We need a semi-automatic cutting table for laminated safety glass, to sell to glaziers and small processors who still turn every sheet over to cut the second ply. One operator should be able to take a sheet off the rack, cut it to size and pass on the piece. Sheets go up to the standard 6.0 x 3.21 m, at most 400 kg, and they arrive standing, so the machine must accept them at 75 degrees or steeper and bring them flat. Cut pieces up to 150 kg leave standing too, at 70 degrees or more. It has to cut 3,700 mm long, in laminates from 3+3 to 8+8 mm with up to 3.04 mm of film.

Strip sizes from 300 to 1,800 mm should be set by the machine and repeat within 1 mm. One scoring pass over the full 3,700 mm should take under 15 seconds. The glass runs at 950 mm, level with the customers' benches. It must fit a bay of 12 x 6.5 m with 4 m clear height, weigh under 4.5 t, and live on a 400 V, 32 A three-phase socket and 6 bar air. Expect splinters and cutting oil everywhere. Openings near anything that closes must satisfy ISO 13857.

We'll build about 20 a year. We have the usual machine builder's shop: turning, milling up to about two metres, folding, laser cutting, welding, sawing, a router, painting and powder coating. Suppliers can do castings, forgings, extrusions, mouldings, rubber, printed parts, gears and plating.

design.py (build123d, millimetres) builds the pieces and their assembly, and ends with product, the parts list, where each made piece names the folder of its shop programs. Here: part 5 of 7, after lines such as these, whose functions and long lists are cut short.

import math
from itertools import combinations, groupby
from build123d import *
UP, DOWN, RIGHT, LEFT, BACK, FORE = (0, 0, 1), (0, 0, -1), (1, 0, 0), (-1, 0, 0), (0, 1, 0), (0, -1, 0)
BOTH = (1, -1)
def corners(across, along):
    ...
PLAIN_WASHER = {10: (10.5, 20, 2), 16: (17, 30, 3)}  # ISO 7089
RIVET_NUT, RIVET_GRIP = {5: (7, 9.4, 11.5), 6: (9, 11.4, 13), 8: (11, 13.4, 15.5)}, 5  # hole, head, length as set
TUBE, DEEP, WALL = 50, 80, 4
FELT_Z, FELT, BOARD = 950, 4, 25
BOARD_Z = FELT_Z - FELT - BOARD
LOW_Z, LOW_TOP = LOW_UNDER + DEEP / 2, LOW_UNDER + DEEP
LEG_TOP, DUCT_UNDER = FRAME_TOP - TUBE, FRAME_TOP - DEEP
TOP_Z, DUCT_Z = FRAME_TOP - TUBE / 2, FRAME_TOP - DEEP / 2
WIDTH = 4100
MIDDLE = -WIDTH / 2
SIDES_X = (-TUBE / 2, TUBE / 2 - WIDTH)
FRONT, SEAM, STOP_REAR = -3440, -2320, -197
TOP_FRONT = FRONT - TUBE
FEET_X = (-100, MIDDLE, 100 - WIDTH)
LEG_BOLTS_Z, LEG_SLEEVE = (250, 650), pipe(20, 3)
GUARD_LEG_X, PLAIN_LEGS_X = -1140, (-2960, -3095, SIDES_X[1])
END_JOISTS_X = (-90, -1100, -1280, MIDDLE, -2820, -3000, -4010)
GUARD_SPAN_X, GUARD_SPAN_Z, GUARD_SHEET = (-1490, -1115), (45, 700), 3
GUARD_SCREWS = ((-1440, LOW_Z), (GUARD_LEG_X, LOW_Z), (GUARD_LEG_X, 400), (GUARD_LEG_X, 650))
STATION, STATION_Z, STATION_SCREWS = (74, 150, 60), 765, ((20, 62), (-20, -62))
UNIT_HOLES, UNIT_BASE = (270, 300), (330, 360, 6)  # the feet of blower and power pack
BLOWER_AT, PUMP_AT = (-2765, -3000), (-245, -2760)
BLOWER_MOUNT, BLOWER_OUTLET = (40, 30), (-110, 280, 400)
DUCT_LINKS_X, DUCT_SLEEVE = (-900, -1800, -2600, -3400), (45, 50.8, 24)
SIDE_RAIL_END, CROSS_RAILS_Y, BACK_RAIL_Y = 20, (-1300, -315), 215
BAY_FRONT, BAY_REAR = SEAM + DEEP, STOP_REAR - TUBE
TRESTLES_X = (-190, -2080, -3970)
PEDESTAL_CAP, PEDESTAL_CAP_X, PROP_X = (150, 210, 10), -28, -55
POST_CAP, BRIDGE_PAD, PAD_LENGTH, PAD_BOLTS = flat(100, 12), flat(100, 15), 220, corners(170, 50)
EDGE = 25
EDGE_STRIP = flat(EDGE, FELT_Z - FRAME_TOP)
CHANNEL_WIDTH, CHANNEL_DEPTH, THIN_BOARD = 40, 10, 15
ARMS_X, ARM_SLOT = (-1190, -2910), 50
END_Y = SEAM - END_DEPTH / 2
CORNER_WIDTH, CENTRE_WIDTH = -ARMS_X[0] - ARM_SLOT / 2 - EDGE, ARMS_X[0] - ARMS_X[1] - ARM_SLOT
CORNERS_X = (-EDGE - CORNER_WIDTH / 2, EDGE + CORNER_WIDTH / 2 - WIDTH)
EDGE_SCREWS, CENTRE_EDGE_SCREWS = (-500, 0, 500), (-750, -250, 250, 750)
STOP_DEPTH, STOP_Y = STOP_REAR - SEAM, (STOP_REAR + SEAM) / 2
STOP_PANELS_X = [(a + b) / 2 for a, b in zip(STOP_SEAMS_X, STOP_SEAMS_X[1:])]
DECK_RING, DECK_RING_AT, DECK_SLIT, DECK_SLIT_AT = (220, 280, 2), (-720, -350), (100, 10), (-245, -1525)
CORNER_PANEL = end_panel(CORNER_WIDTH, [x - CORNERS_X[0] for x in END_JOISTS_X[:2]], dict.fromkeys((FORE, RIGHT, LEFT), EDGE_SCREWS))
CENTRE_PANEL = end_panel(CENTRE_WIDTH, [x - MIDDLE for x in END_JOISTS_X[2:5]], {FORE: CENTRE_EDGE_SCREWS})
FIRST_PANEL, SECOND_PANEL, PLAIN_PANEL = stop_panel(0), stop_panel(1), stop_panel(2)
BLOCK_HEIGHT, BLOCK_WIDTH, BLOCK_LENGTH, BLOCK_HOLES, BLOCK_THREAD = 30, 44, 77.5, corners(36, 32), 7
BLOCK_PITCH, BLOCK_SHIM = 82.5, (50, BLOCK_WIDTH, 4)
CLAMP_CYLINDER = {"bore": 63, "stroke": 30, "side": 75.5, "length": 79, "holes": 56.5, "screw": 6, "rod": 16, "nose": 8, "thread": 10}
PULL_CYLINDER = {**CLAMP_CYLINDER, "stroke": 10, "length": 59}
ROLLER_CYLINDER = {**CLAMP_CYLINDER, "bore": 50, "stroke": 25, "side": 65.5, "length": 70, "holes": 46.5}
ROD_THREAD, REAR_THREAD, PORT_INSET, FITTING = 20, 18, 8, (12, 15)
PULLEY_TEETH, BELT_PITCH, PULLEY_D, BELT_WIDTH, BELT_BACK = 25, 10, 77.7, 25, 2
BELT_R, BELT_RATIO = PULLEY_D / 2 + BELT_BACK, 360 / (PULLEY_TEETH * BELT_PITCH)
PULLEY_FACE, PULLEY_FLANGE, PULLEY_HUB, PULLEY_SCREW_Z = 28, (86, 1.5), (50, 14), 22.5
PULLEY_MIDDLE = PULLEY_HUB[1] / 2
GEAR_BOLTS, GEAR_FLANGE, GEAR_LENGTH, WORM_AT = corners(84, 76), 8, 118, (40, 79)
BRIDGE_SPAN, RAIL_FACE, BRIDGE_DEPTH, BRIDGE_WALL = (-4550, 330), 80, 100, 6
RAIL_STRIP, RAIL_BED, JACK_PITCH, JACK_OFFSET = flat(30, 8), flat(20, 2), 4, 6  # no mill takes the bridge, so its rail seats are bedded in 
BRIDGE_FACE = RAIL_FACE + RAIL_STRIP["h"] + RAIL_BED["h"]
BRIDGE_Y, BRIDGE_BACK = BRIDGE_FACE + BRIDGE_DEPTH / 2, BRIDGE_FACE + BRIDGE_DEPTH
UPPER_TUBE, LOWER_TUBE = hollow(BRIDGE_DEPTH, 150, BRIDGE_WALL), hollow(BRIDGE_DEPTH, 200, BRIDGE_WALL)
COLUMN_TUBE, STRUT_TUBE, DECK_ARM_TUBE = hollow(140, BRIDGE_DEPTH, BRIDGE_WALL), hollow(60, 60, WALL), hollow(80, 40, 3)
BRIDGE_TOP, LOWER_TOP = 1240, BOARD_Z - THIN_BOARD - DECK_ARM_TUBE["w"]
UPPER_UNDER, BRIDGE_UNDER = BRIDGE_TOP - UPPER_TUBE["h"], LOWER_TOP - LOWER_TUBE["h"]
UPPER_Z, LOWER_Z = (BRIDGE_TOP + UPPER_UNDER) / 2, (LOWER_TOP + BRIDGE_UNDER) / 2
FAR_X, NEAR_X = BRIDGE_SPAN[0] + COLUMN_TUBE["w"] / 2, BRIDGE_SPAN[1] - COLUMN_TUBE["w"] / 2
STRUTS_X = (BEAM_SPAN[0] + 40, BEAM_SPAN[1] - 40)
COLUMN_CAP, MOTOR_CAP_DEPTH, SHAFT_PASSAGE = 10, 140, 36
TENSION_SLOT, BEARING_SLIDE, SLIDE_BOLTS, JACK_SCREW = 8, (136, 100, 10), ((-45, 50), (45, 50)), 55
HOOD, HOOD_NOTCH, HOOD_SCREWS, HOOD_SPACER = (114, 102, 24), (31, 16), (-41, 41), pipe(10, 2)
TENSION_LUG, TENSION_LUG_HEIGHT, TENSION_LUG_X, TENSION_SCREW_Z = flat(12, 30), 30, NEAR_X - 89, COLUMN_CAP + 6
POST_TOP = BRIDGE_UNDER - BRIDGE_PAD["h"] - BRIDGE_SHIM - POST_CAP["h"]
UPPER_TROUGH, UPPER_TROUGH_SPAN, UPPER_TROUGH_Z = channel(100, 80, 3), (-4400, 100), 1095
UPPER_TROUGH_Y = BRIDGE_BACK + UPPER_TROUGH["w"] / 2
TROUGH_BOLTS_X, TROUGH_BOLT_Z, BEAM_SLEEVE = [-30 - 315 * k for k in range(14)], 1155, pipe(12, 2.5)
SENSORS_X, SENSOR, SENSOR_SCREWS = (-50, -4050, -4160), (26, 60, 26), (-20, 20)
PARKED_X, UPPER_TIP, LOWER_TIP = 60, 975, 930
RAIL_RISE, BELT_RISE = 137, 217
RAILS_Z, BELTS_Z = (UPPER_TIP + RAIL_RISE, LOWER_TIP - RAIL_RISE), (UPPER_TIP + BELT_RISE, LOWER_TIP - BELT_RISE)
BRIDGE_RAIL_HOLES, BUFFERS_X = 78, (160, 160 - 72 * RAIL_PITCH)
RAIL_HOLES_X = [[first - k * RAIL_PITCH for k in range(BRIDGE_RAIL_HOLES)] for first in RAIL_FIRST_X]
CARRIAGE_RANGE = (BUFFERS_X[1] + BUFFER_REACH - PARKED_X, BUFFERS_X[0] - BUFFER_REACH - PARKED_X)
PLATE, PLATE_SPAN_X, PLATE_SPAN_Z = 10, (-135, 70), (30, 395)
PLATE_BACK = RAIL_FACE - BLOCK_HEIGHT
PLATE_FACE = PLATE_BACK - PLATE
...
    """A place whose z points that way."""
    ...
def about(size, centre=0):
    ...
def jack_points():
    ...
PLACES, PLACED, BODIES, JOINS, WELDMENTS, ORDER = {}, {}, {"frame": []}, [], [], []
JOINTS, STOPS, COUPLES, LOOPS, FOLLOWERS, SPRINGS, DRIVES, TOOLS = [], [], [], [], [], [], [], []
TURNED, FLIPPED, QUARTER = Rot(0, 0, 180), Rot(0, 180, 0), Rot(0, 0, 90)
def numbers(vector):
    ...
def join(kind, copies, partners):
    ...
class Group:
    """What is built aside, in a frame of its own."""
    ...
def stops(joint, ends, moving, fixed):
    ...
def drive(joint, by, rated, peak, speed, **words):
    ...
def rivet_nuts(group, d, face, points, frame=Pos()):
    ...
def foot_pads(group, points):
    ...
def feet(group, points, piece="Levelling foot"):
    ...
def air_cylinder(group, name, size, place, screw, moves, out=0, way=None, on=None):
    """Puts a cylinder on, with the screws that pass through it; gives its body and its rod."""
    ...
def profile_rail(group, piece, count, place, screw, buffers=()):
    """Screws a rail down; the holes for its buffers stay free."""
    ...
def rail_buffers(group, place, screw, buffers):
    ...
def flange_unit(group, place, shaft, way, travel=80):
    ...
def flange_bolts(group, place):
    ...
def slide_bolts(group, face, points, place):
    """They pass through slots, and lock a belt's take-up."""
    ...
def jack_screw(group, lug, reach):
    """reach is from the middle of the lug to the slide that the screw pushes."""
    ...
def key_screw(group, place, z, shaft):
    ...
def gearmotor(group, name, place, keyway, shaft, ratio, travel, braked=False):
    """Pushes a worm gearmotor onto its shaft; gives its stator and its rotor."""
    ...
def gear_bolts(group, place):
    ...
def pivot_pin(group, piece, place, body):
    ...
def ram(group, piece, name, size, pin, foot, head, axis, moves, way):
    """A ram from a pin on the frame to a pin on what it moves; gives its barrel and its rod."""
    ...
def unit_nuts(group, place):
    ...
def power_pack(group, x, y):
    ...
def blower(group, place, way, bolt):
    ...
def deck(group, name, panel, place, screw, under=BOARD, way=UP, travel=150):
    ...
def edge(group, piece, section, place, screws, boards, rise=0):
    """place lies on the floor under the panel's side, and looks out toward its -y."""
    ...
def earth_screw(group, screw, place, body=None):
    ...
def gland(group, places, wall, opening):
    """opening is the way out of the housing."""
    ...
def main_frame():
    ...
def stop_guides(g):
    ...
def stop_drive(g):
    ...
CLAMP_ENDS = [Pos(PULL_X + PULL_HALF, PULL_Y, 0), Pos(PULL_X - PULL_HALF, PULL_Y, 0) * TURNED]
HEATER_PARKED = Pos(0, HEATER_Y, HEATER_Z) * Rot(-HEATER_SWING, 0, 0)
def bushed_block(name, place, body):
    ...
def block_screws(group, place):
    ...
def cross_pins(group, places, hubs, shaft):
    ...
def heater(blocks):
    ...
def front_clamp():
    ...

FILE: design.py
def pull_beam():
    g = Group("pull beam", "separation")
    g.put("Pull beam", Pos(0, PULL_Y, PULL_Z))
    g.put("Pull shoe", [Pos(x, SHOE_Y, SHOE_UNDER + SHOE["h"] / 2) * QUARTER for x in TRESTLES_X], DOWN)
    g.put("Clamp post", [end * Pos(0, 0, CLAMP_GUIDE_Z) * TURNED * QUARTER for end in CLAMP_ENDS], FORE)
    seats = [end * Pos(CLAMP_POST["h"] / 2, 0, CLAMP_CYLINDER_Z) for end in CLAMP_ENDS]
    g.put("Cylinder seat", [seat * Pos(0, 0, -CLAMP_FLAT["h"] / 2) for seat in seats])
    g.weld()
    for x in TRESTLES_X:
        profile_rail(g, "Pull rail", SHOE_HOLES, at(x, SHOE_Y, SHOE_UNDER, DOWN) * QUARTER, "Cap screw M5x16")
    for x, y in PULL_PANELS:
        deck(g, "Pull", PULL_PANEL, Pos(x, y, 0), "Countersunk screw M6x35")
    pull = [air_cylinder(g, "Pull", PULL_CYLINDER, at(x, PULL_FACE, PULL_CYLINDER_Z, FORE), "Cap screw M6x80", "frame", PULL_CYLINDER["stroke"])
            for x in PULL_CYLINDERS_X]
    span = (0, PULL_CYLINDER["stroke"])
    g.joint("separation", "slide", "frame", (TRESTLES_X[1], PULL_Y, SHOE_UNDER), FORE, span)
    stops("separation", span, pull[0][:1], pull[0][1:])
    drive("separation", pull[0][::-1], 3490, 3490, 10)

    blocks = [at(x, PULL_BACK + BEARING_BAR["h"] / 2, HEATER_Z, BACK) * (TURNED if x > MIDDLE else Pos()) for x in HEATER_BLOCKS_X]
    g.take(heater(blocks), BACK)
    for place in blocks:
        block_screws(g, place)
    place = Pos(SWIVEL_DRIVE_X, HEATER_Y, HEATER_Z)
    swivel = g.bring(g.place("Swivel drive", place) + g.place("Swivel drive pinion", HEATER_PARKED * Pos(SWIVEL_DRIVE_X, 0, 0), "heater"), LEFT, 200)
    g.screw("Cap screw M6x55", BACK, [(x, BEARING_BAR["h"] - BEARING_RISE, z) for x, z in SWIVEL_DRIVE_SCREWS], place)
    cross_pins(g, [SWIVEL_DRIVE_X + PINION_PIN_X], swivel[1:], ["Heater shaft-1"])
    g.joint("heater", "hinge", "separation", (MIDDLE, HEATER_Y, HEATER_Z), RIGHT, (0, HEATER_SWING))
    drive("heater", swivel, 5, 5, 120)

    span, cylinders = (0, CLAMP_CYLINDER["stroke"]), []
    for end, seat in zip(CLAMP_ENDS, seats):
        place = end * at(0, 0, CLAMP_GUIDE_Z, LEFT) * QUARTER
        g.fit("Clamp guide", [place * Pos(0, 0, CLAMP_GUIDE["h"] / 2)])
        g.screw("Cap screw M5x16", DOWN, [(x, y, -CLAMP_POST["wall"]) for x, y in CLAMP_GUIDE_SCREWS], place)
        barrier = at(seat.position.X, PULL_FACE, BARRIER_Z, FORE)
        g.fit("Light barrier", [barrier])
        g.screw("Cap screw M5x16", UP, [(0, y, BOX_FLOOR) for y in SENSOR_SCREWS], barrier)
        cylinders.append(air_cylinder(g, "Clamp", CLAMP_CYLINDER, Pos(seat.position), "Cap screw M6x90", "front clamp", span[1]))
    rods_x = [seat.position.X for seat in seats]
    g.put("Washer M10", [Pos(x, PULL_Y, YOKE_Z - PLAIN_WASHER[10][2]) for x in rods_x], body="front clamp")
    g.take(front_clamp(), UP, 250)
    g.put("Rocker bush", [Pos(x, PULL_Y, YOKE_Z + ROCKER_BUSH[2]) for x in rods_x], body="front clamp")
    g.screw("Cap screw M10x30", UP, [(x, PULL_Y, YOKE_Z + ROCKER_BUSH[2] + ROCKER_FLANGE[1]) for x in rods_x], body="front clamp")
    g.joint("front clamp", "slide", "separation", (PULL_X, PULL_Y, CLAMP_Z), DOWN, span)
    stops("front clamp", span, cylinders[0][1:], cylinders[0][:1])
    drive("front clamp", cylinders[0], 3490, 3740, 30)
    return g


def separation(g):
    for y in PULL_BLOCKS_Y:
        blocks = [at(x, y, SHOE_UNDER, DOWN) * QUARTER for x in TRESTLES_X]
        g.put("Block shim", [place * Pos(0, 0, BLOCK_HEIGHT) for place in blocks], BACK, 500)
        g.put("Rail block", blocks, BACK, 500)
        for place in blocks:
            g.screw("Cap screw M5x20", UP, [(x, y, BLOCK_HEIGHT + BLOCK_SHIM[2] + PEDESTAL_CAP[2]) for x, y in BLOCK_HOLES], place, out=(-300, 0, -150))
    g.take(pull_beam(), BACK, 600)
    g.screw("Cap screw M10x30", FORE, [(x, BAY_REAR - PULL_LUG["h"], PULL_CYLINDER_Z) for x in PULL_CYLINDERS_X])


# ---------------------------------------------------------------- carriages and bridge

CARRIAGES = {"upper": Pos(PARKED_X, 0, UPPER_TIP), "lower": Pos(PARKED_X, 0, LOWER_TIP) * FLIPPED}
CARRIAGE_MOTOR_PLACE = at(FAR_X, SHAFT_Y, BRIDGE_UNDER - COLUMN_CAP, DOWN)
PLATE_FITTINGS = [at(x, PLATE_FACE, z, FORE) for x, z in (VALVE_BLOCK_AT, EDGE_SENSOR_AT, *REGULATORS_AT)]
PANEL_PLACE = at(PANEL_X, PANEL_BACK, PANEL_UNDER + PANEL[1] / 2, FORE)


def ball_bearing(group, name, place, inner, outer):
    parts = group.place(f"Bearing {name} inner ring", place, inner) + group.place(f"Bearing {name} outer ring", place, outer)
    return group.bring(parts, tuple(place.z_axis.direction), 30)


def scoring_head(side):
    frame, carriage, head, swivel = CARRIAGES[side], f"{side} carriage", f"{side} head", f"{side} swivel"
    post = Group(swivel, swivel, frame * (TURNED if side == "lower" else Pos()))
    holder, wheel = post.bring(post.place("Wheel holder", Pos()) + post.place("Scoring wheel", at(WHEEL_TRAIL, 0, WHEEL[0] / 2, BACK)), UP)
    post.put("Post O-ring", Pos(0, 0, SWIVEL_Z + 2 * SWIVEL_BEARING[3] + POST_RING[1] / 2), UP, 10)

    socket = Group(f"{side} cup", head, frame)
    cup = socket.put("Swivel cup", Pos())
    join("press", socket.put("Head dowel", Pos(0, HEAD_DOWEL_Y, CUP_SPAN[1] - HEAD_DOWEL_SEAT)), cup)
    for k in (2, 1):
        join("press", ball_bearing(socket, "624", at(0, 0, SWIVEL_Z + k * SWIVEL_BEARING[3], DOWN), swivel, head)[1:], cup)

    plunger = Group(f"{side} piston", head, frame)
    piston = plunger.put("Head piston", Pos())
    plunger.put("Piston O-ring", Pos(0, 0, HEAD_SPAN[1] - PISTON / 2), UP, 20)
    g = Group(head, carriage, frame)
    body = g.put("Head body", Pos())
    collar = g.put("Stop collar", Pos(0, 0, HEAD_FLOOR))
    join("press", collar, body)
    spring = g.put("Head spring", Pos(0, 0, HEAD_FLOOR))
    g.take(plunger)
    g.put("Cap O-ring", Pos(0, 0, HEAD_SPAN[1] - SEAL_RECESS[1] / 2))
    cap = g.put("Head cap", Pos(0, 0, HEAD_SPAN[1] + HEAD_CAP[2] / 2))
    g.screw("Cap screw M4x20", UP, [(x, y, HEAD_SPAN[1] + HEAD_CAP[2]) for x, y in HEAD_CAP_SCREWS])
    g.put("Quick exhaust valve", Pos(0, 0, HEAD_SPAN[1] + HEAD_CAP[2]))
    g.take(socket, DOWN)  # the piston is turned into it by its tommy hole
    g.take(post, DOWN, 30)
    g.joint(head, "slide", carriage, (0, 0, HEAD_FLOOR), DOWN, (0, HEAD_STROKE))
    g.joint(swivel, "hinge", head, (0, 0, SWIVEL_Z), UP, about(2 * SWIVEL_SWING))
    stops(swivel, about(2 * SWIVEL_SWING), [holder], cup)
    stops(head, (0, HEAD_STROKE), piston, cap + collar)
    SPRINGS.append({"copy": spring[0], "from": [carriage, g.point(0, 0, HEAD_FLOOR)], "to": [head, g.point(0, 0, HEAD_SPAN[1] - PISTON)]})
    drive(head, body + piston, 120, 150, 50)  # 188 N at 6 bar, less the spring's 27 to 56 and the seal's drag
    TOOLS.append({"on": wheel, "at": post.point(WHEEL_TRAIL, 0, 0), "payload_kg": 6.3})
    return g


def breaking_roller(g, side):
    carriage, breaker, spin = f"{side} carriage", f"{side} breaker", f"{side} roller"
    place, axle = at(ROLLER_X, 0, SHELF_Z, DOWN) * TURNED * QUARTER, at(ROLLER_X, 0, ROLLER[0] / 2, FORE)
    g.put("Roller shelf", Pos(ROLLER_X, 0, SHELF_MID), FORE)
    g.screw("Cap screw M6x80", FORE, [(ROLLER_X + x, PLATE_FACE - SHELF_LENGTH, SHELF_MID) for x in SHELF_SCREWS])
    cylinder = air_cylinder(g, "Roller", ROLLER_CYLINDER, place, "Cap screw M6x80", breaker)
    fork = g.put("Roller fork", Pos(ROLLER_X, 0, 0), DOWN, body=breaker)
    g.fit("Button screw M10x30", [at(ROLLER_X, 0, FORK_ROOF, DOWN)], 90, breaker)
    wheel = Group(spin, spin, g.frame)
    roller = wheel.put("Breaking roller", axle)
    rings = ball_bearing(wheel, "608", axle * Pos(0, 0, -ROLLER_BEARING[3] / 2), breaker, spin)
    wheel.fit("Roller spacer", [axle * turn * Pos(0, 0, ROLLER_BEARING[3] / 2) for turn in (Pos(), FLIPPED)], body=breaker)
    g.take(wheel, DOWN)
    pin = g.put("Dowel pin", at(ROLLER_X, FORK_SPAN_Y[0], ROLLER[0] / 2, BACK), FORE, body=breaker)
    join("press", rings[:1] + pin, pin + fork)
    join("glue", rings[1:], roller)
    span = (0, ROLLER_CYLINDER["stroke"])
    g.joint(breaker, "slide", carriage, (ROLLER_X, 0, FORK_SPAN_Z[1]), DOWN, span)
    g.joint(spin, "hinge", breaker, axle.position, BACK)
    stops(breaker, span, cylinder[1:], cylinder[:1])
    drive(breaker, cylinder, 1178, 1178, 100)


def carriage(side, beams, rail, ends):
    """Built up in place, on its blocks."""
    g = Group(f"{side} carriage", f"{side} carriage", CARRIAGES[side], beams.steps)
    blocks = [beams.put("Rail block", at(x, RAIL_FACE, rail.position.Z, FORE), RIGHT, 400, g.body)[0] for x in about(BLOCK_PITCH, PARKED_X)]
    beams.joint(g.body, "slide", "frame", (PARKED_X, RAIL_FACE, rail.position.Z), RIGHT, CARRIAGE_RANGE)
    stops(g.body, CARRIAGE_RANGE, blocks, rail_buffers(beams, rail, "Cap screw M5x45", ends))
    g.put("Carriage plate", at(0, PLATE_BACK, 0, FORE), FORE)
    g.screw("Cap screw M5x10", FORE, [(x, PLATE_FACE + PLATE_SINK, z) for x, z in PLATE_BLOCK_SCREWS])
    g.put("Head shim", at(0, PLATE_FACE, 0, FORE), FORE)
    g.take(scoring_head(side), FORE)
    g.screw("Cap screw M5x70", FORE, [(x, HEAD_NOSE, z) for x, z in HEAD_SCREWS])
    breaking_roller(g, side)
    valves, sensor, *regulators = PLATE_FITTINGS
    g.fit("Valve block", [valves])
    g.screw("Cap screw M5x35", UP, [(0, y, VALVE_BLOCK[1]) for y in VALVE_SCREWS], valves)
    for regulator in regulators:
        g.fit("Pressure regulator", [regulator])
        g.screw("Cap screw M5x35", UP, [(x, 0, REGULATOR[1]) for x in REGULATOR_SCREWS], regulator)
    if side == "upper":
        g.put("Conduit arm", at(CONDUIT_X - CONDUIT_PLATE / 2, PLATE_BACK, CONDUIT_RISE, RIGHT), BACK)
        g.screw("Cap screw M5x20", FORE, [(CONDUIT_X, PLATE_FACE, z) for z in CONDUIT_SCREWS_Z])
        g.fit("Edge sensor", [sensor])
        g.screw("Cap screw M5x16", UP, [(0, y, BOX_FLOOR) for y in SENSOR_SCREWS], sensor)
        g.put("Drip oiler", Pos(OILER_X, PLATE_FACE + PLATE / 2, PLATE_SPAN_Z[1]))
    else:
        g.put("Conduit eye", at(CONDUIT_X - CONDUIT_PLATE / 2, PLATE_FACE, CONDUIT_RISE, RIGHT) * TURNED, FORE)
        g.screw("Cap screw M5x20", BACK, [(CONDUIT_X, PLATE_BACK, z) for z in CONDUIT_SCREWS_Z])


def rear_clamp(g):
    """Built on the bench, slid in under the upper beam, and screwed on from above."""
    top, unit = REAR_BAR_UNDER + REAR_BAR["h"], Group("rear clamp", "rear clamp", Pos(0, BRIDGE_Y, 0))
    bar = unit.put("Rear clamp bar", Pos(MIDDLE, 0, top - REAR_BAR["h"] / 2))
    unit.put("Rear tongue", [Pos(x, 0, top) for x in REAR_GUIDES_X])
    unit.weld()
    unit.put("Rocker bush", [Pos(x, 0, top) for x in REAR_CYLINDERS_X])
    cylinders = [air_cylinder(unit, "Clamp", CLAMP_CYLINDER, at(x, 0, UPPER_UNDER, DOWN), None, "rear clamp", way=UP, on="frame") for x in REAR_CYLINDERS_X]
    unit.screw("Button screw M10x30", DOWN, [(x, 0, top - ROCKER_BUSH[2]) for x in REAR_CYLINDERS_X])
    unit.put("Rear guide", [Pos(x, 0, UPPER_UNDER - REAR_GUIDE_LENGTH) for x in REAR_GUIDES_X], body="frame")
    for turn in (Pos(), TURNED):
        join("glue", unit.put("Clamp rubber", Pos(MIDDLE, 0, REAR_BAR_UNDER - CLAMP_RUBBER[2]) * turn, DOWN), bar)
    g.take(unit, BACK, 500)
    g.screw("Cap screw M8x20", UP, [(x, y, UPPER_UNDER + BRIDGE_WALL) for x, y in REAR_CLAMP_SCREWS], unit.frame, out=(0, 0, UPPER_TUBE["h"]))
    join("snap", g.fit("Hole plug", [unit.frame * Pos(x, y, BRIDGE_TOP) for x, y in REAR_CLAMP_SCREWS]), ["Upper beam-1"])
    span = (0, CLAMP_CYLINDER["stroke"])
    g.joint("rear clamp", "slide", "frame", (MIDDLE, BRIDGE_Y, top), DOWN, span)
    stops("rear clamp", span, cylinders[0][1:], cylinders[0][:1])
    drive("rear clamp", cylinders[0], 7400, 7480, 30)


def bedded_strip(g, side, place):
    seat = Group(f"{side} rail seat", frame=place)
    strip = seat.put("Rail strip", Pos(0, 0, -RAIL_STRIP["h"] / 2))
    seat.screw("Set screw M6x10", UP, [(x, y, 0) for x, y in jack_points()])
    bed = seat.put("Rail bed", Pos(0, 0, -RAIL_STRIP["h"] - RAIL_BED["h"] / 2), DOWN)
    g.take(seat, FORE)
    join("glue", strip + [f"{side.capitalize()} beam-1"], bed)

def control_panel(g):
    g.put("Panel case", PANEL_PLACE)
    g.fit("Panel stiffener", [PANEL_PLACE * Pos(0, SHEET + (PANEL_STIFFENER["w"] - PANEL[1]) / 2, PANEL[2] / 2)], 120)
    WELDMENTS.append(g.copies[-2:] + g.fit("Panel pillar", [PANEL_PLACE * Pos(x, y, 0) for x, y in PANEL_SCREWS], 120))
    g.screw("Button screw M6x16", BACK, [(x, SHEET + PANEL_STIFFENER["w"] - PANEL[1] / 2, PANEL[2] / 2) for x in PANEL_FOOT_SCREWS], PANEL_PLACE)
    g.put("Sheet holder", PANEL_PLACE * Pos(0, 0, -HOLDER_SHEET), BACK)
    g.screw("Button screw M6x12", DOWN, [(x, y, -HOLDER_SHEET) for x, y in HOLDER_SCREWS], PANEL_PLACE)
    g.fit("Nut M6", [PANEL_PLACE * Pos(x, y, SHEET) for x, y in HOLDER_SCREWS])
    clip = PANEL_PLACE * Pos(*CLIP_AT, 0)
    g.fit("Cutting list", [clip * Pos(0, -14, 0)])
    g.fit("Sheet clip", [clip])
    g.screw("Button screw M6x12", UP, [(x, 0, 1) for x in CLIP_SCREWS], clip)
    g.fit("Nut M6", [clip * at(x, 0, -HOLDER_SHEET, DOWN) for x in CLIP_SCREWS])
    g.fit("Terminal strip", [PANEL_PLACE * Pos(0, 0, SHEET)], 120)
    g.screw("Button screw M6x12", DOWN, [(STRIP_SCREWS[0], 0, -HOLDER_SHEET), (STRIP_SCREWS[1], 0, 0)], PANEL_PLACE)
    g.fit("Nut M6", [PANEL_PLACE * Pos(x, 0, 2 * SHEET) for x in STRIP_SCREWS])
    gland(g, [PANEL_PLACE * at(x, y, 0, DOWN) for x, y in PANEL_GLANDS], SHEET, FORE)
    front = Group("panel front", frame=PANEL_PLACE * Pos(0, 0, PANEL[2] + PANEL_FRONT))
    front.put("Panel front", Pos(0, 0, -PANEL_FRONT))
    front.put("Legend plate", [Pos(*p, 0) for p in BUTTONS])
    front.put("Stop legend", Pos(*STOP_BUTTON_AT, 0))
    front.put("Pilot lamp", Pos(*LAMP_AT, 0))
    front.fit("Pilot lamp block", [at(*LAMP_AT, -PANEL_FRONT, DOWN)])
    for piece, points in (("Push button", [p for p in BUTTONS if p not in (KNOB_AT, RED_BUTTON_AT)]), ("Red push button", [RED_BUTTON_AT]),
                          ("Timer knob", [KNOB_AT]), ("Emergency stop", [STOP_BUTTON_AT])):
        front.put(piece, [Pos(*p, LEGEND[2]) for p in points])
        front.fit(f"{piece} block", [at(*p, -PANEL_FRONT, DOWN) for p in points])
    g.take(front, FORE)
    g.screw("Button screw M5x10", UP, [(x, y, 0) for x, y in PANEL_SCREWS], front.frame)


def bridge():
    g = Group("bridge")
    top, under, post = BRIDGE_TOP + COLUMN_CAP, BRIDGE_UNDER - COLUMN_CAP, Pos(PANEL_X, PANEL_BACK - PANEL[2] / 2, 0)
    g.put("Lower beam", Pos(0, BRIDGE_Y, LOWER_Z))
    g.put("Bridge pad", [Pos(x, BRIDGE_Y, BRIDGE_UNDER - BRIDGE_PAD["h"] / 2) for x in TRESTLES_X], DOWN)
    g.put("Deck arm", [Pos(x + dx, REAR_Y, LOWER_TOP + DECK_ARM_TUBE["w"] / 2) for x in REAR_PANELS_X for dx, dy in REAR_PANEL["screws"][::2]])
    g.put("Bridge strut", [Pos(x, BRIDGE_Y, LOWER_TOP) for x in STRUTS_X])
    g.put("Anvil", [Pos(x, BRIDGE_Y, LOWER_TOP + DECK_ARM_TUBE["w"] / 2) for panel in REAR_PANELS_X for x in about(DECK_ARM_PITCH, panel)])
    g.put("Upper beam", Pos(0, BRIDGE_Y, UPPER_Z))
    g.put("Beam sleeve", [Pos(x, BRIDGE_Y, TROUGH_BOLT_Z) for x in TROUGH_BOLTS_X], FORE)
    g.put("Near column", Pos(NEAR_X, BRIDGE_Y, BRIDGE_UNDER), RIGHT)
    g.put("Far column", Pos(FAR_X, BRIDGE_Y, BRIDGE_UNDER), LEFT)
    g.put("Column cap", [Pos(x, SHAFT_Y, BRIDGE_TOP) for x in (FAR_X, NEAR_X)])
    g.put("Column cap", Pos(NEAR_X, SHAFT_Y, under), DOWN)
    g.put("Motor cap", Pos(FAR_X, SHAFT_Y, under), DOWN)
    lugs = [at(TENSION_LUG_X, SHAFT_Y, BRIDGE_TOP), at(TENSION_LUG_X, SHAFT_Y, BRIDGE_UNDER, DOWN)]
    g.fit("Tension lug", lugs)
    g.put("Panel post", post * Pos(0, 0, BRIDGE_TOP))
    g.put("Panel foot", post * Pos(0, 0, PANEL_UNDER - PANEL_FOOT["h"] / 2))
    g.weld()
    rear_clamp(g)
    g.put("Carriage switch", [Pos(x, BRIDGE_Y, BRIDGE_TOP) for x in SENSORS_X])
    g.screw("Cap screw M5x16", UP, [(x, BRIDGE_Y + y, BRIDGE_TOP + BOX_FLOOR) for x in SENSORS_X for y in SENSOR_SCREWS])
    g.put("Upper trough", Pos(0, UPPER_TROUGH_Y, UPPER_TROUGH_Z), BACK)
    g.screw("Cap screw M6x110", FORE, [(x, BRIDGE_FACE, TROUGH_BOLT_Z) for x in TROUGH_BOLTS_X])
    g.fit("Nut M6", [at(x, BRIDGE_BACK + UPPER_TROUGH["wall"], TROUGH_BOLT_Z, BACK) for x in TROUGH_BOLTS_X])
    for k, (x, s) in enumerate(zip(REAR_PANELS_X, BOTH), 1):
        board = deck(g, "Rear", REAR_PANEL, Pos(x, REAR_Y, 0), "Countersunk screw M6x55", THIN_BOARD, BACK, 600)
        edge(g, "Rear edge", LOAD_EDGE_STRIP, Pos(MIDDLE + s * REAR_PANEL["size"][0], REAR_Y, 0) * Rot(0, 0, 90 * s), REAR_PANEL["pilots"][RIGHT], board)
        spigot = g.put("Hose spigot", Pos(x + REAR_PANEL["port"], REAR_Y + REAR_PANEL["inlet"], BOARD_Z - THIN_BOARD), DOWN)
        join("glue", spigot, [f"Rear channel board-{k}"])
    for x in about(REAR_GUARD[0], MIDDLE):
        flange = at(x, BRIDGE_BACK + UPPER_TROUGH["w"], REAR_GUARD_SCREW_Z, FORE)
        g.put("Rear guard", flange * Pos(0, GUARD_EDGE_Z - REAR_GUARD_SCREW_Z, -REAR_GUARD[2]), BACK)
        g.screw("Button screw M6x12", DOWN, [(dx, 0, -REAR_GUARD[2]) for dx in REAR_GUARD_SCREWS], flange)
        g.fit("Nut M6", [flange * Pos(dx, 0, UPPER_TROUGH["wall"]) for dx in REAR_GUARD_SCREWS])

    for side, places, z in zip(CARRIAGES, RAIL_HOLES_X, RAILS_Z):
        centre = (places[0] + places[-1]) / 2
        place, ends = at(centre, RAIL_FACE, z, FORE), sorted(x - centre for x in BUFFERS_X)
        bedded_strip(g, side, place)
        profile_rail(g, "Bridge rail", BRIDGE_RAIL_HOLES, place, "Cap screw M5x25", ends)
        carriage(side, g, place, ends)
    slides = [Pos(NEAR_X, SHAFT_Y, top), Pos(NEAR_X, SHAFT_Y, under) * FLIPPED]
    for place in slides:
        g.fit("Bearing slide", [place])
        slide_bolts(g, UP, [(x, y, BEARING_SLIDE[2]) for x, y in SLIDE_BOLTS], place)
    bearings = {FAR_X: [Pos(FAR_X, SHAFT_Y, top)], NEAR_X: [place * Pos(0, 0, BEARING_SLIDE[2]) for place in slides]}
    pulleys = []
    for piece, x in (("Link shaft", FAR_X), ("Idler shaft", NEAR_X)):
        name, seats = piece.lower(), [Pos(x, SHAFT_Y, z) for z in BELTS_Z]
        pulleys += g.put("Pulley", seats, FORE, body=name)
        shaft = Group(name, name)
        spindle = shaft.put(piece, Pos(x, SHAFT_Y, BRIDGE_UNDER))
        keys = [z + PULLEY_MIDDLE for z in BELTS_Z] + [under - WORM_AT[1]] * (x == FAR_X)
        join("press", shaft.put("Parallel key", [Pos(x, SHAFT_Y, z) for z in keys], FORE), spindle)
        g.take(shaft, UP, 850)
        for seat in seats:
            key_screw(g, seat, PULLEY_SCREW_Z, name)
        for place in bearings[x]:
            flange_unit(g, place, name, tuple(place.z_axis.direction))
            flange_bolts(g, place)
        g.joint(name, "hinge", "frame", (x, SHAFT_Y, BELTS_Z[0]), UP)
    motor = gearmotor(g, "Carriage", CARRIAGE_MOTOR_PLACE, TURNED, "link shaft", 20, 150)
    gear_bolts(g, CARRIAGE_MOTOR_PLACE)
    belts = g.put("Carriage belt", [Pos((FAR_X + NEAR_X) / 2, SHAFT_Y, z) for z in BELTS_Z], "threaded")
    clamps = []
    for side, frame in CARRIAGES.items():
        grip = frame * at(BELT_GRIP_X, PLATE_BACK, BELT_RISE, BACK)
        g.put("Belt spacer", grip * Pos(0, 0, BELT_SPACER / 2), LEFT, 250, f"{side} carriage")
        clamps += g.put("Belt clamp", grip * Pos(0, 0, BELT_SPACER + BELT_BACK + BELT_CLAMP) * FLIPPED, LEFT, 250, f"{side} carriage")
        g.screw("Cap screw M5x45", DOWN, [(x, y, -PLATE) for x, y in BELT_SCREWS], grip, f"{side} carriage")
    for x, turn in ((FAR_X, Pos()), (NEAR_X, TURNED)):
        for z in BELTS_Z:
            hood = Group(f"hood at {x:g}, {z:g}", frame=at(x, BRIDGE_FACE - HOOD[2], z, BACK) * turn)
            hood.put("Pulley hood", Pos())
            hood.put("Hood spacer", [Pos(0, y, 0) for y in HOOD_SCREWS])
            hood.weld()
            g.take(hood, FORE)
            g.screw("Cap screw M5x30", DOWN, [(0, y, 0) for y in HOOD_SCREWS], hood.frame)
    for lug in lugs:
        jack_screw(g, lug, NEAR_X - TENSION_LUG_X - BEARING_SLIDE[0] / 2)
    control_panel(g)
    COUPLES.append({"follows": "link shaft", "drive": "upper carriage", "ratio": BELT_RATIO, "between": [pulleys[0], clamps[0]], "belt": belts[0]})
    COUPLES.append({"follows": "lower carriage", "drive": "link shaft", "ratio": 1 / BELT_RATIO, "between": [clamps[1], pulleys[1]], "belt": belts[1]})
    COUPLES.append({"follows": "idler shaft", "drive": "link shaft", "between": [pulleys[2], pulleys[0]], "belt": belts[0]})
    drive("upper carriage", motor, 950, 1400, 333)  # 2.5 N m, 20:1 at 75%; 20 m/min at 57 Hz
    return g


# ---------------------------------------------------------------- end table, pedal and cabinet

ARM_PIVOT = Pos(0, ARM_PIVOT_Y, ARM_PIVOT_Z)
ARM_RAM_FOOT, ARM_RAM_HEAD = (ARMS_X[0], ARM_RAM_Y, LOW_TOP + ARM_EAR_RISE), (ARMS_X[0], ARM_PIVOT_Y + ARM_CRANK, ARM_PIVOT_Z)
PILLOWS = [at(HANGERS_X[0], TOP_FRONT, ARM_PIVOT_Z, FORE), at(HANGERS_X[1], TOP_FRONT, ARM_PIVOT_Z, FORE) * TURNED]
STATION_PLACE = at(0, FRONT + DEEP / 2, STATION_Z, RIGHT)
CABINET_PLACE = Pos(CABINET_X, CABINET_BACK, LOW_TOP + CABINET[2] / 2)
FRAME_EARTH, BEAM_EARTH = (FRAME_EARTH_X, BACK_RAIL_Y, LOW_TOP), (BEAM_EARTH_X, PULL_FACE, PULL_Z)
CHASSIS_PLACE = CABINET_PLACE * at(0, -MOUNTING_BOSS - MOUNTING_PLATE[2], 0, FORE)


def tilt_arms():
    g = Group("tilt arms", "tilt arms")
    g.put("Arm tube", ARM_PIVOT * Pos(MIDDLE, 0, 0))
    g.fit("Arm journal", [ARM_PIVOT * at(MIDDLE + s * ARM_TUBE_HALF, 0, 0, (s, 0, 0)) for s in BOTH])
    g.put("Arm standoff", [ARM_PIVOT * at(x - STANDOFF / 2, 0, 0, RIGHT) for x in ARMS_X])
    arms = g.put("Tilt arm", [Pos(x, ARM_SPAN[0], ARM_UNDER + ARM_SECTION["w"] / 2) for x in ARMS_X])
    g.put("Arm fin", [ARM_PIVOT * at(x - FIN / 2, ARM_CRANK, 0, RIGHT) for x in about(ARM_SECTION["h"] + FIN, ARMS_X[0])], DOWN)
    pivot, rest = [(ARM_SPAN[0] + y, ARM_UNDER + ARM_SECTION["w"] / 2 + z) for y, z in CATCH_PINS]
    pins = g.put("Catch pin", [Pos(x, *rest) for x in ARMS_X], LEFT)
    g.weld()
    felts = g.put("Arm felt", [Pos(x, ARM_SPAN[0], ARM_UNDER + ARM_SECTION["w"]) for x in ARMS_X])
    join("glue", felts, arms)
    for name, x, arm, pin in zip(("right catch", "left catch"), ARMS_X, arms, pins):
        side, washer, length = at(x - ARM_SECTION["h"] / 2 - CATCH["h"], *pivot, LEFT), PLAIN_WASHER[10][2], CATCH_SPRING["fitted_length"]
        catch = g.put("Arm catch", Pos(x - (ARM_SECTION["h"] + CATCH["h"]) / 2, *pivot), body=name)
        g.fit("Washer M10", [side], body=name)
        spring = g.fit("Catch spring", [side * Pos(0, 0, washer)])
        g.fit("Washer M10", [side * Pos(0, 0, washer + length)])
        pivot_pin(g, "Catch pivot pin", at(x - (CATCH["h"] + length) / 2 - washer, *pivot, LEFT), "tilt arms")
        g.joint(name, "hinge", "tilt arms", side.position, RIGHT, (0, CATCH_SWING), holds_by=catch + [arm])
        stops(name, (0, CATCH_SWING), catch, [pin])
        SPRINGS.append({"copy": spring[0], "from": ["tilt arms", numbers(on(side, 0, 0, washer + length))], "to": [name, numbers(on(side, 0, 0, washer))]})
    for place in PILLOWS:
        ring = place * at(0, 0, PILLOW_RISE, RIGHT)
        g.bring(g.place("Pillow block", place, "frame") + g.place("Pillow block ring", ring), tuple(ring.z_axis.direction))
        g.screw("Set screw M8x8", LEFT, [(-JOURNAL[-1][0] / 2 - 8, 0, PILLOW_SCREW)], ring)
    TOOLS.append({"on": felts[0], "at": [MIDDLE, sum(ARM_SPAN) / 2, FELT_Z], "payload_kg": 150})
    return g


def end_table():
    g = Group("end table")
    front, middle, duct, rear = FRONT + TUBE / 2, (FRONT + SEAM) / 2, SEAM - DEEP / 2, SEAM - TUBE / 2
    leg, hanger = Pos(0, FRONT + DEEP / 2, LOW_TOP), TOP_FRONT + TUBE / 2
    g.put("Front low rail", Pos(0, front, LOW_Z))
    g.put("End side rail", [Pos(SIDES_X[0], middle, LOW_Z), Pos(SIDES_X[1], middle, LOW_Z) * TURNED])
    g.put("Low cross rail", Pos(-WIDTH, rear, LOW_Z) * TURNED)
    g.put("Low joist", [Pos(x, middle, LOW_Z) for x in (ARMS_X[0], MIDDLE)])
    g.put("Bearer", [Pos(x, middle, LOW_Z) for x in about(UNIT_HOLES[0], BLOWER_AT[0])]
          + [Pos(x, middle, LOW_Z) * TURNED for x in about(UNIT_HOLES[0], PUMP_AT[0])])
    g.put("Arm ram ear", [Pos(x, *ARM_RAM_FOOT[1:]) for x in about(ARM_SECTION["h"] + FIN, ARMS_X[0])])
    g.put("Corner leg", Pos(SIDES_X[0], 0, 0) * leg)
    g.put("Guard leg", Pos(GUARD_LEG_X, 0, 0) * leg)
    g.put("Leg", [Pos(x, 0, 0) * leg for x in PLAIN_LEGS_X])
    g.put("Bolted leg", [Pos(x, duct, LOW_TOP) for x in SIDES_X])
    g.put("Leg sleeve", [Pos(x, duct, z) for x in SIDES_X for z in LEG_BOLTS_Z], FORE)
    g.put("Short leg", Pos(MIDDLE, rear, LOW_TOP) * QUARTER)
    g.put("End duct", Pos(0, duct, DUCT_Z))
    g.put("Air stub", Pos(BLOWER_AT[0] + BLOWER_OUTLET[0], duct, DUCT_UNDER), DOWN)
    g.put("End top rail", [Pos(SIDES_X[0], TOP_FRONT, TOP_Z), Pos(SIDES_X[1], TOP_FRONT, TOP_Z) * FLIPPED])
    g.put("Front top rail", Pos(0, hanger, TOP_Z))
    g.put("Hanger", [Pos(x, hanger, ARM_PIVOT_Z) for x in HANGERS_X], FORE)
    g.put("Hanger tie", Pos(GUARD_LEG_X + TUBE / 2, front, HANGER_UNDER + TUBE / 2), BACK)
    g.put("Jack lug", [Pos(x, TOP_FRONT - JACK_INSET, HANGER_UNDER + JACK_LUG["w"]) for x in HANGERS_X], FORE)
    g.put("End joist", [Pos(x, FRONT, TOP_Z) for x in END_JOISTS_X])
    foot_pads(g, [(x, front) for x in FEET_X])
    g.weld()
    feet(g, [(x, front) for x in FEET_X[::2]])
    feet(g, [(MIDDLE, front)], "Long levelling foot")
    base = Pos(*BLOWER_AT, LOW_TOP)
    unit_nuts(g, base)
    g.put("Rubber mount", [base * Pos(x, y, 0) for x, y in corners(*UNIT_HOLES)])
    blower(g, base * Pos(0, 0, BLOWER_MOUNT[1]), [(0, 0, 20), (0, 1000, 0)], "Hexagon bolt M8x16")
    power_pack(g, *PUMP_AT)
    for x, s, strips in zip(CORNERS_X, BOTH, (("Right mitred edge", "Near side edge"), ("Left mitred edge", "Far side edge"))):
        board = deck(g, "Corner", CORNER_PANEL, Pos(x, END_Y, 0), "Countersunk screw M6x65")
        edge(g, strips[0], EDGE_STRIP, Pos(x, TOP_FRONT + EDGE, 0), EDGE_SCREWS, board)
        edge(g, strips[1], EDGE_STRIP, Pos(x + s * CORNER_WIDTH / 2, END_Y, 0) * Rot(0, 0, 90 * s), EDGE_SCREWS, board)
    board = deck(g, "Centre", CENTRE_PANEL, Pos(MIDDLE, END_Y, 0), "Countersunk screw M6x65")
    edge(g, "Centre edge", EDGE_STRIP, Pos(MIDDLE, TOP_FRONT + EDGE, 0), CENTRE_EDGE_SCREWS, board)
    g.take(tilt_arms(), UP, 350)
    for place in PILLOWS:
        g.screw("Hexagon bolt M16x45", UP, [(0, y, PILLOW_FOOT[2]) for y in about(PILLOW_BOLTS)], place)
    g.screw("Hexagon bolt M10x50", DOWN, [(x, TOP_FRONT - JACK_INSET, ARM_PIVOT_Z - PILLOW_FOOT[0] / 2 - 50) for x in HANGERS_X])
    g.joint("tilt arms", "hinge", "frame", (MIDDLE, ARM_PIVOT_Y, ARM_PIVOT_Z), RIGHT, (0, ARM_SWING))
    parts = ram(g, "Arm", "arm ram", ARM_RAM, "Arm ram pin", ARM_RAM_FOOT, ARM_RAM_HEAD, LEFT, "tilt arms", BACK)
    pivot_pin(g, "Arm ram pin", at(*ARM_RAM_HEAD, LEFT), "tilt arms")
    # The pump is set to 60 bar and 3 l/min, which the arms bear; the brake is the ram's load-holding valve
    drive("tilt arms", parts, 1370, 2130, 8, brake=True)
    rivet_nuts(g, 6, FORE, [(x, FRONT, z) for x, z in GUARD_SCREWS])
    g.put("Guard plate", at(GUARD_SPAN_X[0], FRONT, GUARD_SPAN_Z[0], FORE), FORE)
    g.screw("Button screw M6x16", FORE, [(x, FRONT - GUARD_SHEET, z) for x, z in GUARD_SCREWS])
    rivet_nuts(g, 5, UP, [(x, y, 0) for x, y in STATION_SCREWS], STATION_PLACE)
    buttons = [STATION_PLACE * Pos(0, y, STATION[2]) for y in about(STATION_BUTTONS)]
    g.bring(g.place("Button station", STATION_PLACE) + g.place("Station button", buttons), RIGHT)
    g.screw("Cap screw M5x25", UP, [(x, y, BOX_FLOOR) for x, y in STATION_SCREWS], STATION_PLACE)
    return g


def pedal(g):
    axis = Pos(PEDAL_X, PEDAL_Y, PEDAL_Z)
    bar = Group("pedal", "pedal")
    bar.put("Pedal tube", axis)
    bar.fit("Pedal stub", [axis * at(0, s * PEDAL_HALF, 0, (0, s, 0)) for s in BOTH], 40)
    levers = [bar.put("Pedal lever", at(PEDAL_X, y + PEDAL_LEVER / 2, PEDAL_Z, FORE), way, 200)[0] for y, way in zip(PEDAL_LEVERS_Y, (FORE, BACK))]
    bar.put("Pedal tread", axis * Pos(TREAD_AT[0], 0, TREAD_AT[1]), DOWN)
    tail = bar.put("Pedal tail", Pos(PEDAL_X, SPRING_AT[1], SPRING_SEAT_Z - PEDAL_TAIL[2]), LEFT)
    bar.weld()
    blocks = [Pos(PEDAL_X, y, PEDAL_Z - BEARING_RISE + BEARING_BAR["h"] / 2) * Rot(0, 0, 90 * s) for y, s in zip(PEDAL_BLOCKS_Y, BOTH)]
    for place, end, way in zip(blocks, ("front", "rear"), (FORE, BACK)):
        bar.take(bushed_block(f"{end} pedal bearing", place, "frame"), way)
    rivet_nuts(g, 8, UP, [(*SPRING_AT, LOW_TOP)])
    g.take(bar, [(0, 0, 20), (300, 0, 0)])
    for place in blocks:
        block_screws(g, place)
    spring = g.put("Pedal spring", Pos(*SPRING_AT, SPRING_SEAT_Z))
    post = g.put("Spring post", Pos(*SPRING_AT, LOW_TOP))
    rivet_nuts(g, 5, UP, [(SIDES_X[0], PEDAL_SWITCH_Y + y, LOW_TOP) for y in SENSOR_SCREWS])
    # It senses the lever's tail across 3 mm; the tail rises 14 mm off it when the pedal is trodden.
    g.put("Pedal switch", Pos(SIDES_X[0], PEDAL_SWITCH_Y, LOW_TOP))
    g.screw("Cap screw M5x25", UP, [(SIDES_X[0], PEDAL_SWITCH_Y + y, LOW_TOP + BOX_FLOOR) for y in SENSOR_SCREWS], out=(0, 0, 100))
    g.joint("pedal", "hinge", "frame", axis.position, BACK, (0, PEDAL_SWING))
    stops("pedal", (0, PEDAL_SWING), levers[:1] + tail, ["Pedal side rail-1", *post])
    SPRINGS.append({"copy": spring[0], "from": ["frame", [*SPRING_AT, SPRING_SEAT_Z + PEDAL_SPRING["fitted_length"]]], "to": ["pedal", [*SPRING_AT, SPRING_SEAT_Z]]})


def cabinet_chassis():
    g = Group("cabinet chassis", frame=CHASSIS_PLACE)
    g.put("Mounting plate", Pos(0, 0, -MOUNTING_PLATE[2]))
    rails = g.put("Top-hat rail", [Pos(0, y, 0) for y in DIN_ROWS])
    for x, row, name in sorted((x, row, name) for name, (width, places) in DEVICES.items() for row, x in places):
        join("clamp", g.put(name, Pos(x, DIN_ROWS[row], 0), RIGHT, 600), [rails[row]])
    g.screw("Button screw M6x12", UP, [(x, y, 1) for x in DIN_SCREWS for y in DIN_ROWS])
    g.fit("Nut M6", [at(x, y, -MOUNTING_PLATE[2], DOWN) for x in DIN_SCREWS for y in DIN_ROWS])
    earth_screw(g, "Button screw M6x12", Pos(*PLATE_EARTH, 0))
    g.fit("Nut M6", [at(*PLATE_EARTH, -MOUNTING_PLATE[2], DOWN)])
    board = Pos(*DRIVER_AT, 0)
    g.put("Board standoff", [board * Pos(x, y, 0) for x, y in DRIVER_HOLES])
    g.put("Valve driver board", board * Pos(0, 0, DRIVER_RISE))
    g.screw("Button screw M3x8", UP, [(x, y, DRIVER_RISE + DRIVER_BOARD[2]) for x, y in DRIVER_HOLES], board)
    return g


def cabinet(g):
    (width, depth, height), door = CABINET, CABINET_PLACE * at(0, -CABINET[1], 0, FORE)
    rivet_nuts(g, 8, UP, [(x, y, -height / 2) for x, y in CABINET_BOLTS], CABINET_PLACE)
    rivet_nuts(g, 6, UP, [FRAME_EARTH])
    earth_screw(g, "Button screw M6x16", Pos(*FRAME_EARTH) * TURNED * QUARTER)
    earth_screw(g, "Button screw M6x12", at(*BEAM_EARTH, FORE) * TURNED * QUARTER, "separation")
    g.put("Cabinet", CABINET_PLACE, LEFT, 700)
    g.screw("Hexagon bolt M8x20", UP, [(x, y, CABINET_WALL - height / 2) for x, y in CABINET_BOLTS], CABINET_PLACE)
    g.take(cabinet_chassis(), FORE, 300)
    g.screw("Button screw M6x12", UP, [(x, y, 0) for x, y in MOUNTING_SCREWS], CHASSIS_PLACE)
    gland(g, [CABINET_PLACE * at(width / 2, y, z, RIGHT) for y, z in GLANDS], CABINET_WALL, FORE)
    inlet = CABINET_PLACE * at(-width / 2, *INLET_AT, LEFT)
    g.fit("Mains inlet", [inlet])
    g.screw("Cap screw M5x16", UP, [(x, y, BOX_FLOOR) for x, y in INLET_SCREWS], inlet)
    g.bring(g.place("Cabinet door", door) + g.place("Cabinet fan", door * at(*DOOR_VENTS[0], DOOR_DEPTH - CABINET_WALL, DOWN)), FORE)
    g.put("Isolator handle", door * Pos(*ISOLATOR_AT, DOOR_DEPTH), FORE, 200)
    for piece, x in ROOF_UNITS_X.items():
        place = CABINET_PLACE * Pos(x, VALVE_TERMINAL_AT[1], height / 2)
        g.fit(piece, [place])
        g.screw("Cap screw M5x35", UP, [(0, dy, VALVE_TERMINAL[2]) for dy in ROOF_SCREWS], place)


# ---------------------------------------------------------------- loading table

LOAD_SIDES = [Pos(LOAD_X, LOAD_Y, 0), Pos(LOAD_X, LOAD_Y, 0) * TURNED]
LOAD_BLOWER_PLACE = Pos(*LOAD_BLOWER_AT, LOAD_UNDER) * FLIPPED
TILT_RAMS = [((TILT_RAM_X, y, LOW_TOP + EAR_RISE), (TILT_X - TILT_CRANK, y, TILT_Z)) for y in RAM_ARMS_Y]
EARS_Y, CHEEKS_Y = about(EAR_GAP + EAR_BAR["h"]), about(PIVOT_GAP + EAR_BAR["h"])
LEDGE_PLACE = LOAD_SIDES[0] * Pos(LOAD_HALF, 0, 0) * QUARTER
STOP_BOXES = [at(REST_X - DEEP / 2, y, STOP_BOX_Z, LEFT) * TURNED for y in LOAD_ARMS_Y]

def loading_top():
    g = Group("loading top", "loading tilt")
    g.put("Loading duct", Pos(LOAD_X, LOAD_Y, LOAD_Z))
    g.fit("Duct cap", [side * at(0, LOAD_LENGTH / 2 - DUCT_CAP, LOAD_Z, BACK) for side in LOAD_SIDES])
    g.put("Loading rib", [side * Pos(0, y, LOAD_TOP - LOAD_RIB_TUBE["h"] / 2) for side in LOAD_SIDES for y in LOAD_RIBS_Y])
    g.put("Loading side rail", [side * Pos(LOAD_SIDE_REACH, 0, LOAD_Z) for side in LOAD_SIDES])
    ledge = g.put("Ledge bar", LEDGE_PLACE * Pos(0, -LEDGE_BAR["w"] / 2, LOAD_TOP + LEDGE_BAR["h"] / 2))
    g.put("Blower bearer", Pos(LOAD_BLOWER_AT[0] - UNIT_HOLES[0] / 2, LOAD_Y, LOAD_UNDER + DEEP / 2))
    g.put("Air stub", Pos(LOAD_X, LOAD_STUB_Y, LOAD_UNDER), DOWN)
    for piece, places in (("Loading arm", OUTER_ARMS_Y), ("Ram arm", RAM_ARMS_Y)):
        g.put(piece, [Pos(LOAD_X, y, (LOAD_UNDER + LOAD_ARM_UNDER) / 2) for y in places], DOWN)
    lugs = g.put("Pivot lug", [Pos(TILT_X, y, TILT_Z) for y in LOAD_ARMS_Y], DOWN)
    g.put("Tilt ram ear", [Pos(head) * Pos(0, y, 0) * FLIPPED for foot, head in TILT_RAMS for y in EARS_Y], DOWN)
    g.weld()
    for s in BOTH:
        join("press", g.fit("Pivot bush", [at(TILT_X, y + s * PIVOT_LUG["h"] / 2, TILT_Z, (0, s, 0)) for y in LOAD_ARMS_Y]), lugs)
    unit_nuts(g, LOAD_BLOWER_PLACE)
    blower(g, LOAD_BLOWER_PLACE, DOWN, "Hexagon bolt M8x25")
    for side, (strip, section, rise) in zip(LOAD_SIDES, (("Loading ledge", LEDGE_STRIP, LEDGE_RISE), ("Loading side edge", LOAD_EDGE_STRIP, 0))):
        boards = [deck(g, "Loading", LOAD_PANEL, side * Pos(LOAD_HALF / 2, y, 0) * TURNED * QUARTER, "Countersunk screw M6x55", THIN_BOARD)
                  for y in LOAD_BAYS]
        for y, beside in zip(about(LOAD_LENGTH / 2), (boards[:3], boards[2:])):
            edge(g, strip, section, side * Pos(LOAD_HALF, y, 0) * QUARTER, LOAD_EDGE_SCREWS, ledge if rise else sum(beside, []), rise)
        edge(g, "Loading end edge", LOAD_EDGE_STRIP, side * Pos(0, -LOAD_LENGTH / 2, 0), (), boards[0])
    for k in range(LEDGE_RUBBERS):
        x = LOAD_LENGTH * ((k + 0.5) / LEDGE_RUBBERS - 0.5)
        join("glue", g.put("Ledge rubber", LEDGE_PLACE * at(x, 0, FELT_Z + LEDGE_RISE / 2, BACK)), ledge)
    TOOLS.append({"on": "Loading felt-3", "at": [LOAD_X, LOAD_Y, FELT_Z], "payload_kg": 400})
    return g


def loading_table():
    g = Group("loading table")
    start, middle = BACK_RAIL_Y + TUBE / 2, (TILT_X + REST_X) / 2
    g.put("Base cross beam", [Pos(middle, y, LOW_Z) for y in OUTER_ARMS_Y])
    g.put("Ram cross beam", [Pos(middle, y, LOW_Z) for y in RAM_ARMS_Y])
    g.put("Base rail", [Pos(x, start, LOW_Z) for x in (TILT_X, REST_X)])
    g.put("Tie plate", [at(x, start + EAR_BAR["h"] / 2, LOW_Z, BACK) for x in (TILT_X, REST_X)])
    g.put("Pump bearer", [Pos(x, LOAD_PUMP_AT[1], LOW_Z) for x in about(UNIT_HOLES[0], LOAD_PUMP_AT[0])])
    g.put("Pivot post", [Pos(TILT_X, y, LOW_TOP) for y in OUTER_ARMS_Y])
    g.put("Ram post", [Pos(TILT_X, y, LOW_TOP) for y in RAM_ARMS_Y])
    g.put("Ram brace", [Pos(BRACE_FOOT_X, y, LOW_TOP) * Rot(0, 90 - BRACE_SLOPE, 0) for y in RAM_ARMS_Y])
    g.put("Pivot cheek", [Pos(TILT_X, y + dy, TILT_Z) for y in LOAD_ARMS_Y for dy in CHEEKS_Y])
    g.put("Tilt ram ear", [Pos(foot) * Pos(0, y, 0) for foot, head in TILT_RAMS for y in EARS_Y])
    rests = [Pos(REST_X, y, LOAD_ARM_UNDER - REST_BUFFER[1]) for y in LOAD_ARMS_Y]
    g.put("Rest post", [Pos(REST_X, y, LOW_TOP) for y in LOAD_ARMS_Y])
    g.put("Rest cap", [rest * Pos(0, 0, -EAR_BAR["h"] / 2) for rest in rests])
    points, anchors = [(TILT_X, y) for y in LOAD_ARMS_Y] + [(TILT_RAM_X, y) for y in RAM_ARMS_Y], [(REST_X, y) for y in LOAD_ARMS_Y]
    foot_pads(g, points + anchors)
    g.weld()
    feet(g, points)
    feet(g, anchors, "Anchor foot")
    g.put("Rest buffer", rests)
    for place in STOP_BOXES:
        rivet_nuts(g, 5, UP, [(x, y, 0) for x, y in STOP_BOX_SCREWS], place)
        g.bring(g.place("Emergency stop box", place) + g.place("Emergency stop head", place * Pos(0, 0, STOP_BOX[2])), LEFT)
        g.screw("Cap screw M5x25", UP, [(x, y, BOX_FLOOR) for x, y in STOP_BOX_SCREWS], place)
    power_pack(g, *LOAD_PUMP_AT)
    rams = [ram(g, "Tilt", f"{end} tilt ram", TILT_RAM, "Tilt pin", *pins, FORE, "loading tilt", UP) for end, pins in zip(("front", "rear"), TILT_RAMS)]
    g.take(loading_top(), UP, 500)
    # Each lug has 5.5 of room a side in its fork; four washers, shared out as it lies, locate the top in one of them.
    for k in range(2):
        reach = PIVOT_LUG["h"] / 2 + PIVOT_BUSH[4] + k * PIVOT_WASHER[2]
        g.put("Pivot washer", [at(TILT_X, RAM_ARMS_Y[0] + s * reach, TILT_Z, (0, s, 0)) for s in BOTH], RIGHT)
    for y in LOAD_ARMS_Y:
        pivot_pin(g, "Hinge pin", at(TILT_X, y, TILT_Z, BACK), "frame")
    for foot, head in TILT_RAMS:
        pivot_pin(g, "Tilt pin", at(*head, BACK), "loading tilt")
    g.joint("loading tilt", "hinge", "frame", (TILT_X, LOAD_Y, TILT_Z), BACK, (0, TILT_SWING), holds_by=rams[0])
    # Two rams on a lever of 222, at 140 bar and at the relief's 160; their stroke ends the swing. The brake is their load-holding valves
    drive("loading tilt", rams[0], 19300, 22100, 3.6, brake=True)
    return g


def machine():
    g = Group("machine", steps=ORDER)
    g.take(main_frame())
    stop_guides(g)
    stop_drive(g)
    separation(g)
    g.put("Bridge shim", [Pos(x, BRIDGE_Y, POST_TOP + POST_CAP["h"]) for x in TRESTLES_X])
    g.take(bridge(), UP, 1000)
    g.screw("Hexagon bolt M12x30", DOWN, [(x + dx, BRIDGE_Y + dy, POST_TOP) for x in TRESTLES_X for dx, dy in PAD_BOLTS])
    pedal(g)
    cabinet(g)
    for x, name, panel in zip(STOP_PANELS_X, ("First", "Second", "Plain", "Plain"), (FIRST_PANEL, SECOND_PANEL, PLAIN_PANEL, PLAIN_PANEL)):
        deck(g, name, panel, Pos(x, STOP_Y, 0), "Countersunk screw M6x65")
    for piece in ("Deck ring", "Disc felt"):
        join("glue", g.put(piece, Pos(*DECK_RING_AT, FELT_Z - FELT)), ["First deck board-1"])
    g.put("Foot switch", [Pos(x, y, 0) for x, y in FOOT_SWITCHES_AT])
    join("press", g.fit("Duct sleeve", [at(x, SEAM + DUCT_SLEEVE[2] / 2, DUCT_Z, FORE) for x in DUCT_LINKS_X]), ["Stop duct-1"])
    g.take(end_table(), FORE, 300)
    g.screw("Hexagon bolt M12x180", BACK, [(x, SEAM + DEEP, z) for x in SIDES_X for z in LEG_BOLTS_Z])
    g.fit("Nut M12", [at(x, SEAM - DEEP, z, FORE) for x in SIDES_X for z in LEG_BOLTS_Z])
    rivet_nuts(g, 8, BACK, [(x + dx, BACK_RAIL_Y + TUBE / 2, LOW_Z) for x in (TILT_X, REST_X) for dx in TIE_BOLTS])
    g.take(loading_table(), BACK, 500)
    g.screw("Hexagon bolt M8x30", BACK, [(x + dx, BACK_RAIL_Y + TUBE / 2 + EAR_BAR["h"], LOW_Z) for x in (TILT_X, REST_X) for dx in TIE_BOLTS])


def copies(name, piece):
    placed = [place * piece for place in PLACES[name]]
    PLACED.update({f"{name}-{k + 1}": copy for k, copy in enumerate(placed)})
    return placed


def rivetings():
    """Each rivet nut is set in the member whose wall it passes."""
    boxes = {copy: PLACED[copy].bounding_box(optimal=False) for members in WELDMENTS for copy in members}
    for d in RIVET_NUT:
        for k, place in enumerate(PLACES[f"Rivet nut M{d}"], 1):
            point = (place * Pos(0, 0, -1)).position
            yield [f"Rivet nut M{d}-{k}", next(copy for copy, box in boxes.items() if min(*(point - box.min), *(box.max - point)) > 0), "crimp"]


def seams(members):
    """The members of a weldment are welded wherever two of them meet."""
    boxes = {copy: PLACED[copy].bounding_box(optimal=False) for copy in members}
    for a, b in combinations(members, 2):
        laps = sorted(map(min, boxes[a].max - boxes[b].min, boxes[b].max - boxes[a].min))
        if laps[0] > -0.2 and laps[1] > 1 and PLACED[a].distance_to(PLACED[b]) < 0.2:
            yield [a, b, "weld"]


# ---------------------------------------------------------------- cables and hoses

POWER, SIGNAL, AIR, PALE, EARTH = "black rubber", "#3a3c40 plastic", "#1c2230 plastic", "#c4c6c2 plastic", "#8fa531 plastic"
BEND, LANE_Z, LANE_PITCH, LANE_LAYER = 3.6, LOW_TOP + 7, 14, 13


def on(place, *point):
    return tuple((place * Pos(*point)).position)


def lead(d, finish, *way):
    """A cable along straight runs with rounded corners; a body's name holds for the points after it."""
    body, points = "frame", []
    for item in way:
        if isinstance(item, str):
            body = item
        else:
            points.append((body, Vector(item)))
    runs = [(b - a).normalized() for (_, a), (_, b) in zip(points, points[1:])]
    through = [(*points[0], runs[0])]
    for (body, corner), come, go in zip(points[1:], runs, runs[1:]):
        cut = max(BEND * d * math.tan(math.radians(come.get_angle(go)) / 2), 1)
        through += [(body, corner - come * cut, come), (body, corner + go * cut, go)]
    through.append((*points[-1], runs[-1]))
    return {"d": d, "finish": finish, "through": [[body, numbers(point), numbers(run)] for body, point, run in through]}


def into(place, point, face, run=50):
    """The last run of a lead, square into a face."""
    return on(place, *(Vector(point) + Vector(face) * run)), on(place, *point)


def terminal(device, k=0, dx=0, dy=0):
    row, x = DEVICES[device][1][k]
    return on(CHASSIS_PLACE, x + dx, DIN_ROWS[row] + dy, DEVICE_DEPTH - (12 if dy else 0))


def outlet(slot, start):
    """From a terminal out through a gland."""
    x, y, z = on(CABINET_PLACE, CABINET[0] / 2, *GLANDS[slot])
    return start, (start[0], y, start[2]), (x - 50, y, z), (x + 140 - 3 * slot, y, z)


def lane(k, start, x):
    """Down to the cable tray, and along it through the trestles, in two layers."""
    y, z = LANE_PITCH * (k // 2 - 5), LANE_Z + LANE_LAYER * (k % 2)
    return *start, (start[-1][0], y, z), (x, y, z)


def valve(k, port=0):
    x, y, z = on(PLACES["Valve terminal"][0], VALVE_TERMINAL[0] / 2 + FITTING[1], TERMINAL_VALVES[k], VALVE_PORTS_Z[port])
    return (x, y, z), (x + 105 + 14 * port, y, z)


def rise(end):
    """Up from the cable tray's level to a lead's last run."""
    return (end[0][0], end[0][1], LANE_Z), *end


def floor_lead(d, finish, k, slot, start, end):
    return lead(d, finish, *lane(k, outlet(slot, start), end[0][0]), *rise(end))


def ports(piece, k, size, run=45):
    return [into(PLACES[piece][k], (0, -size["side"] / 2 - FITTING[1], z), FORE, run + z / 5) for z in (PORT_INSET, size["length"] - PORT_INSET)]
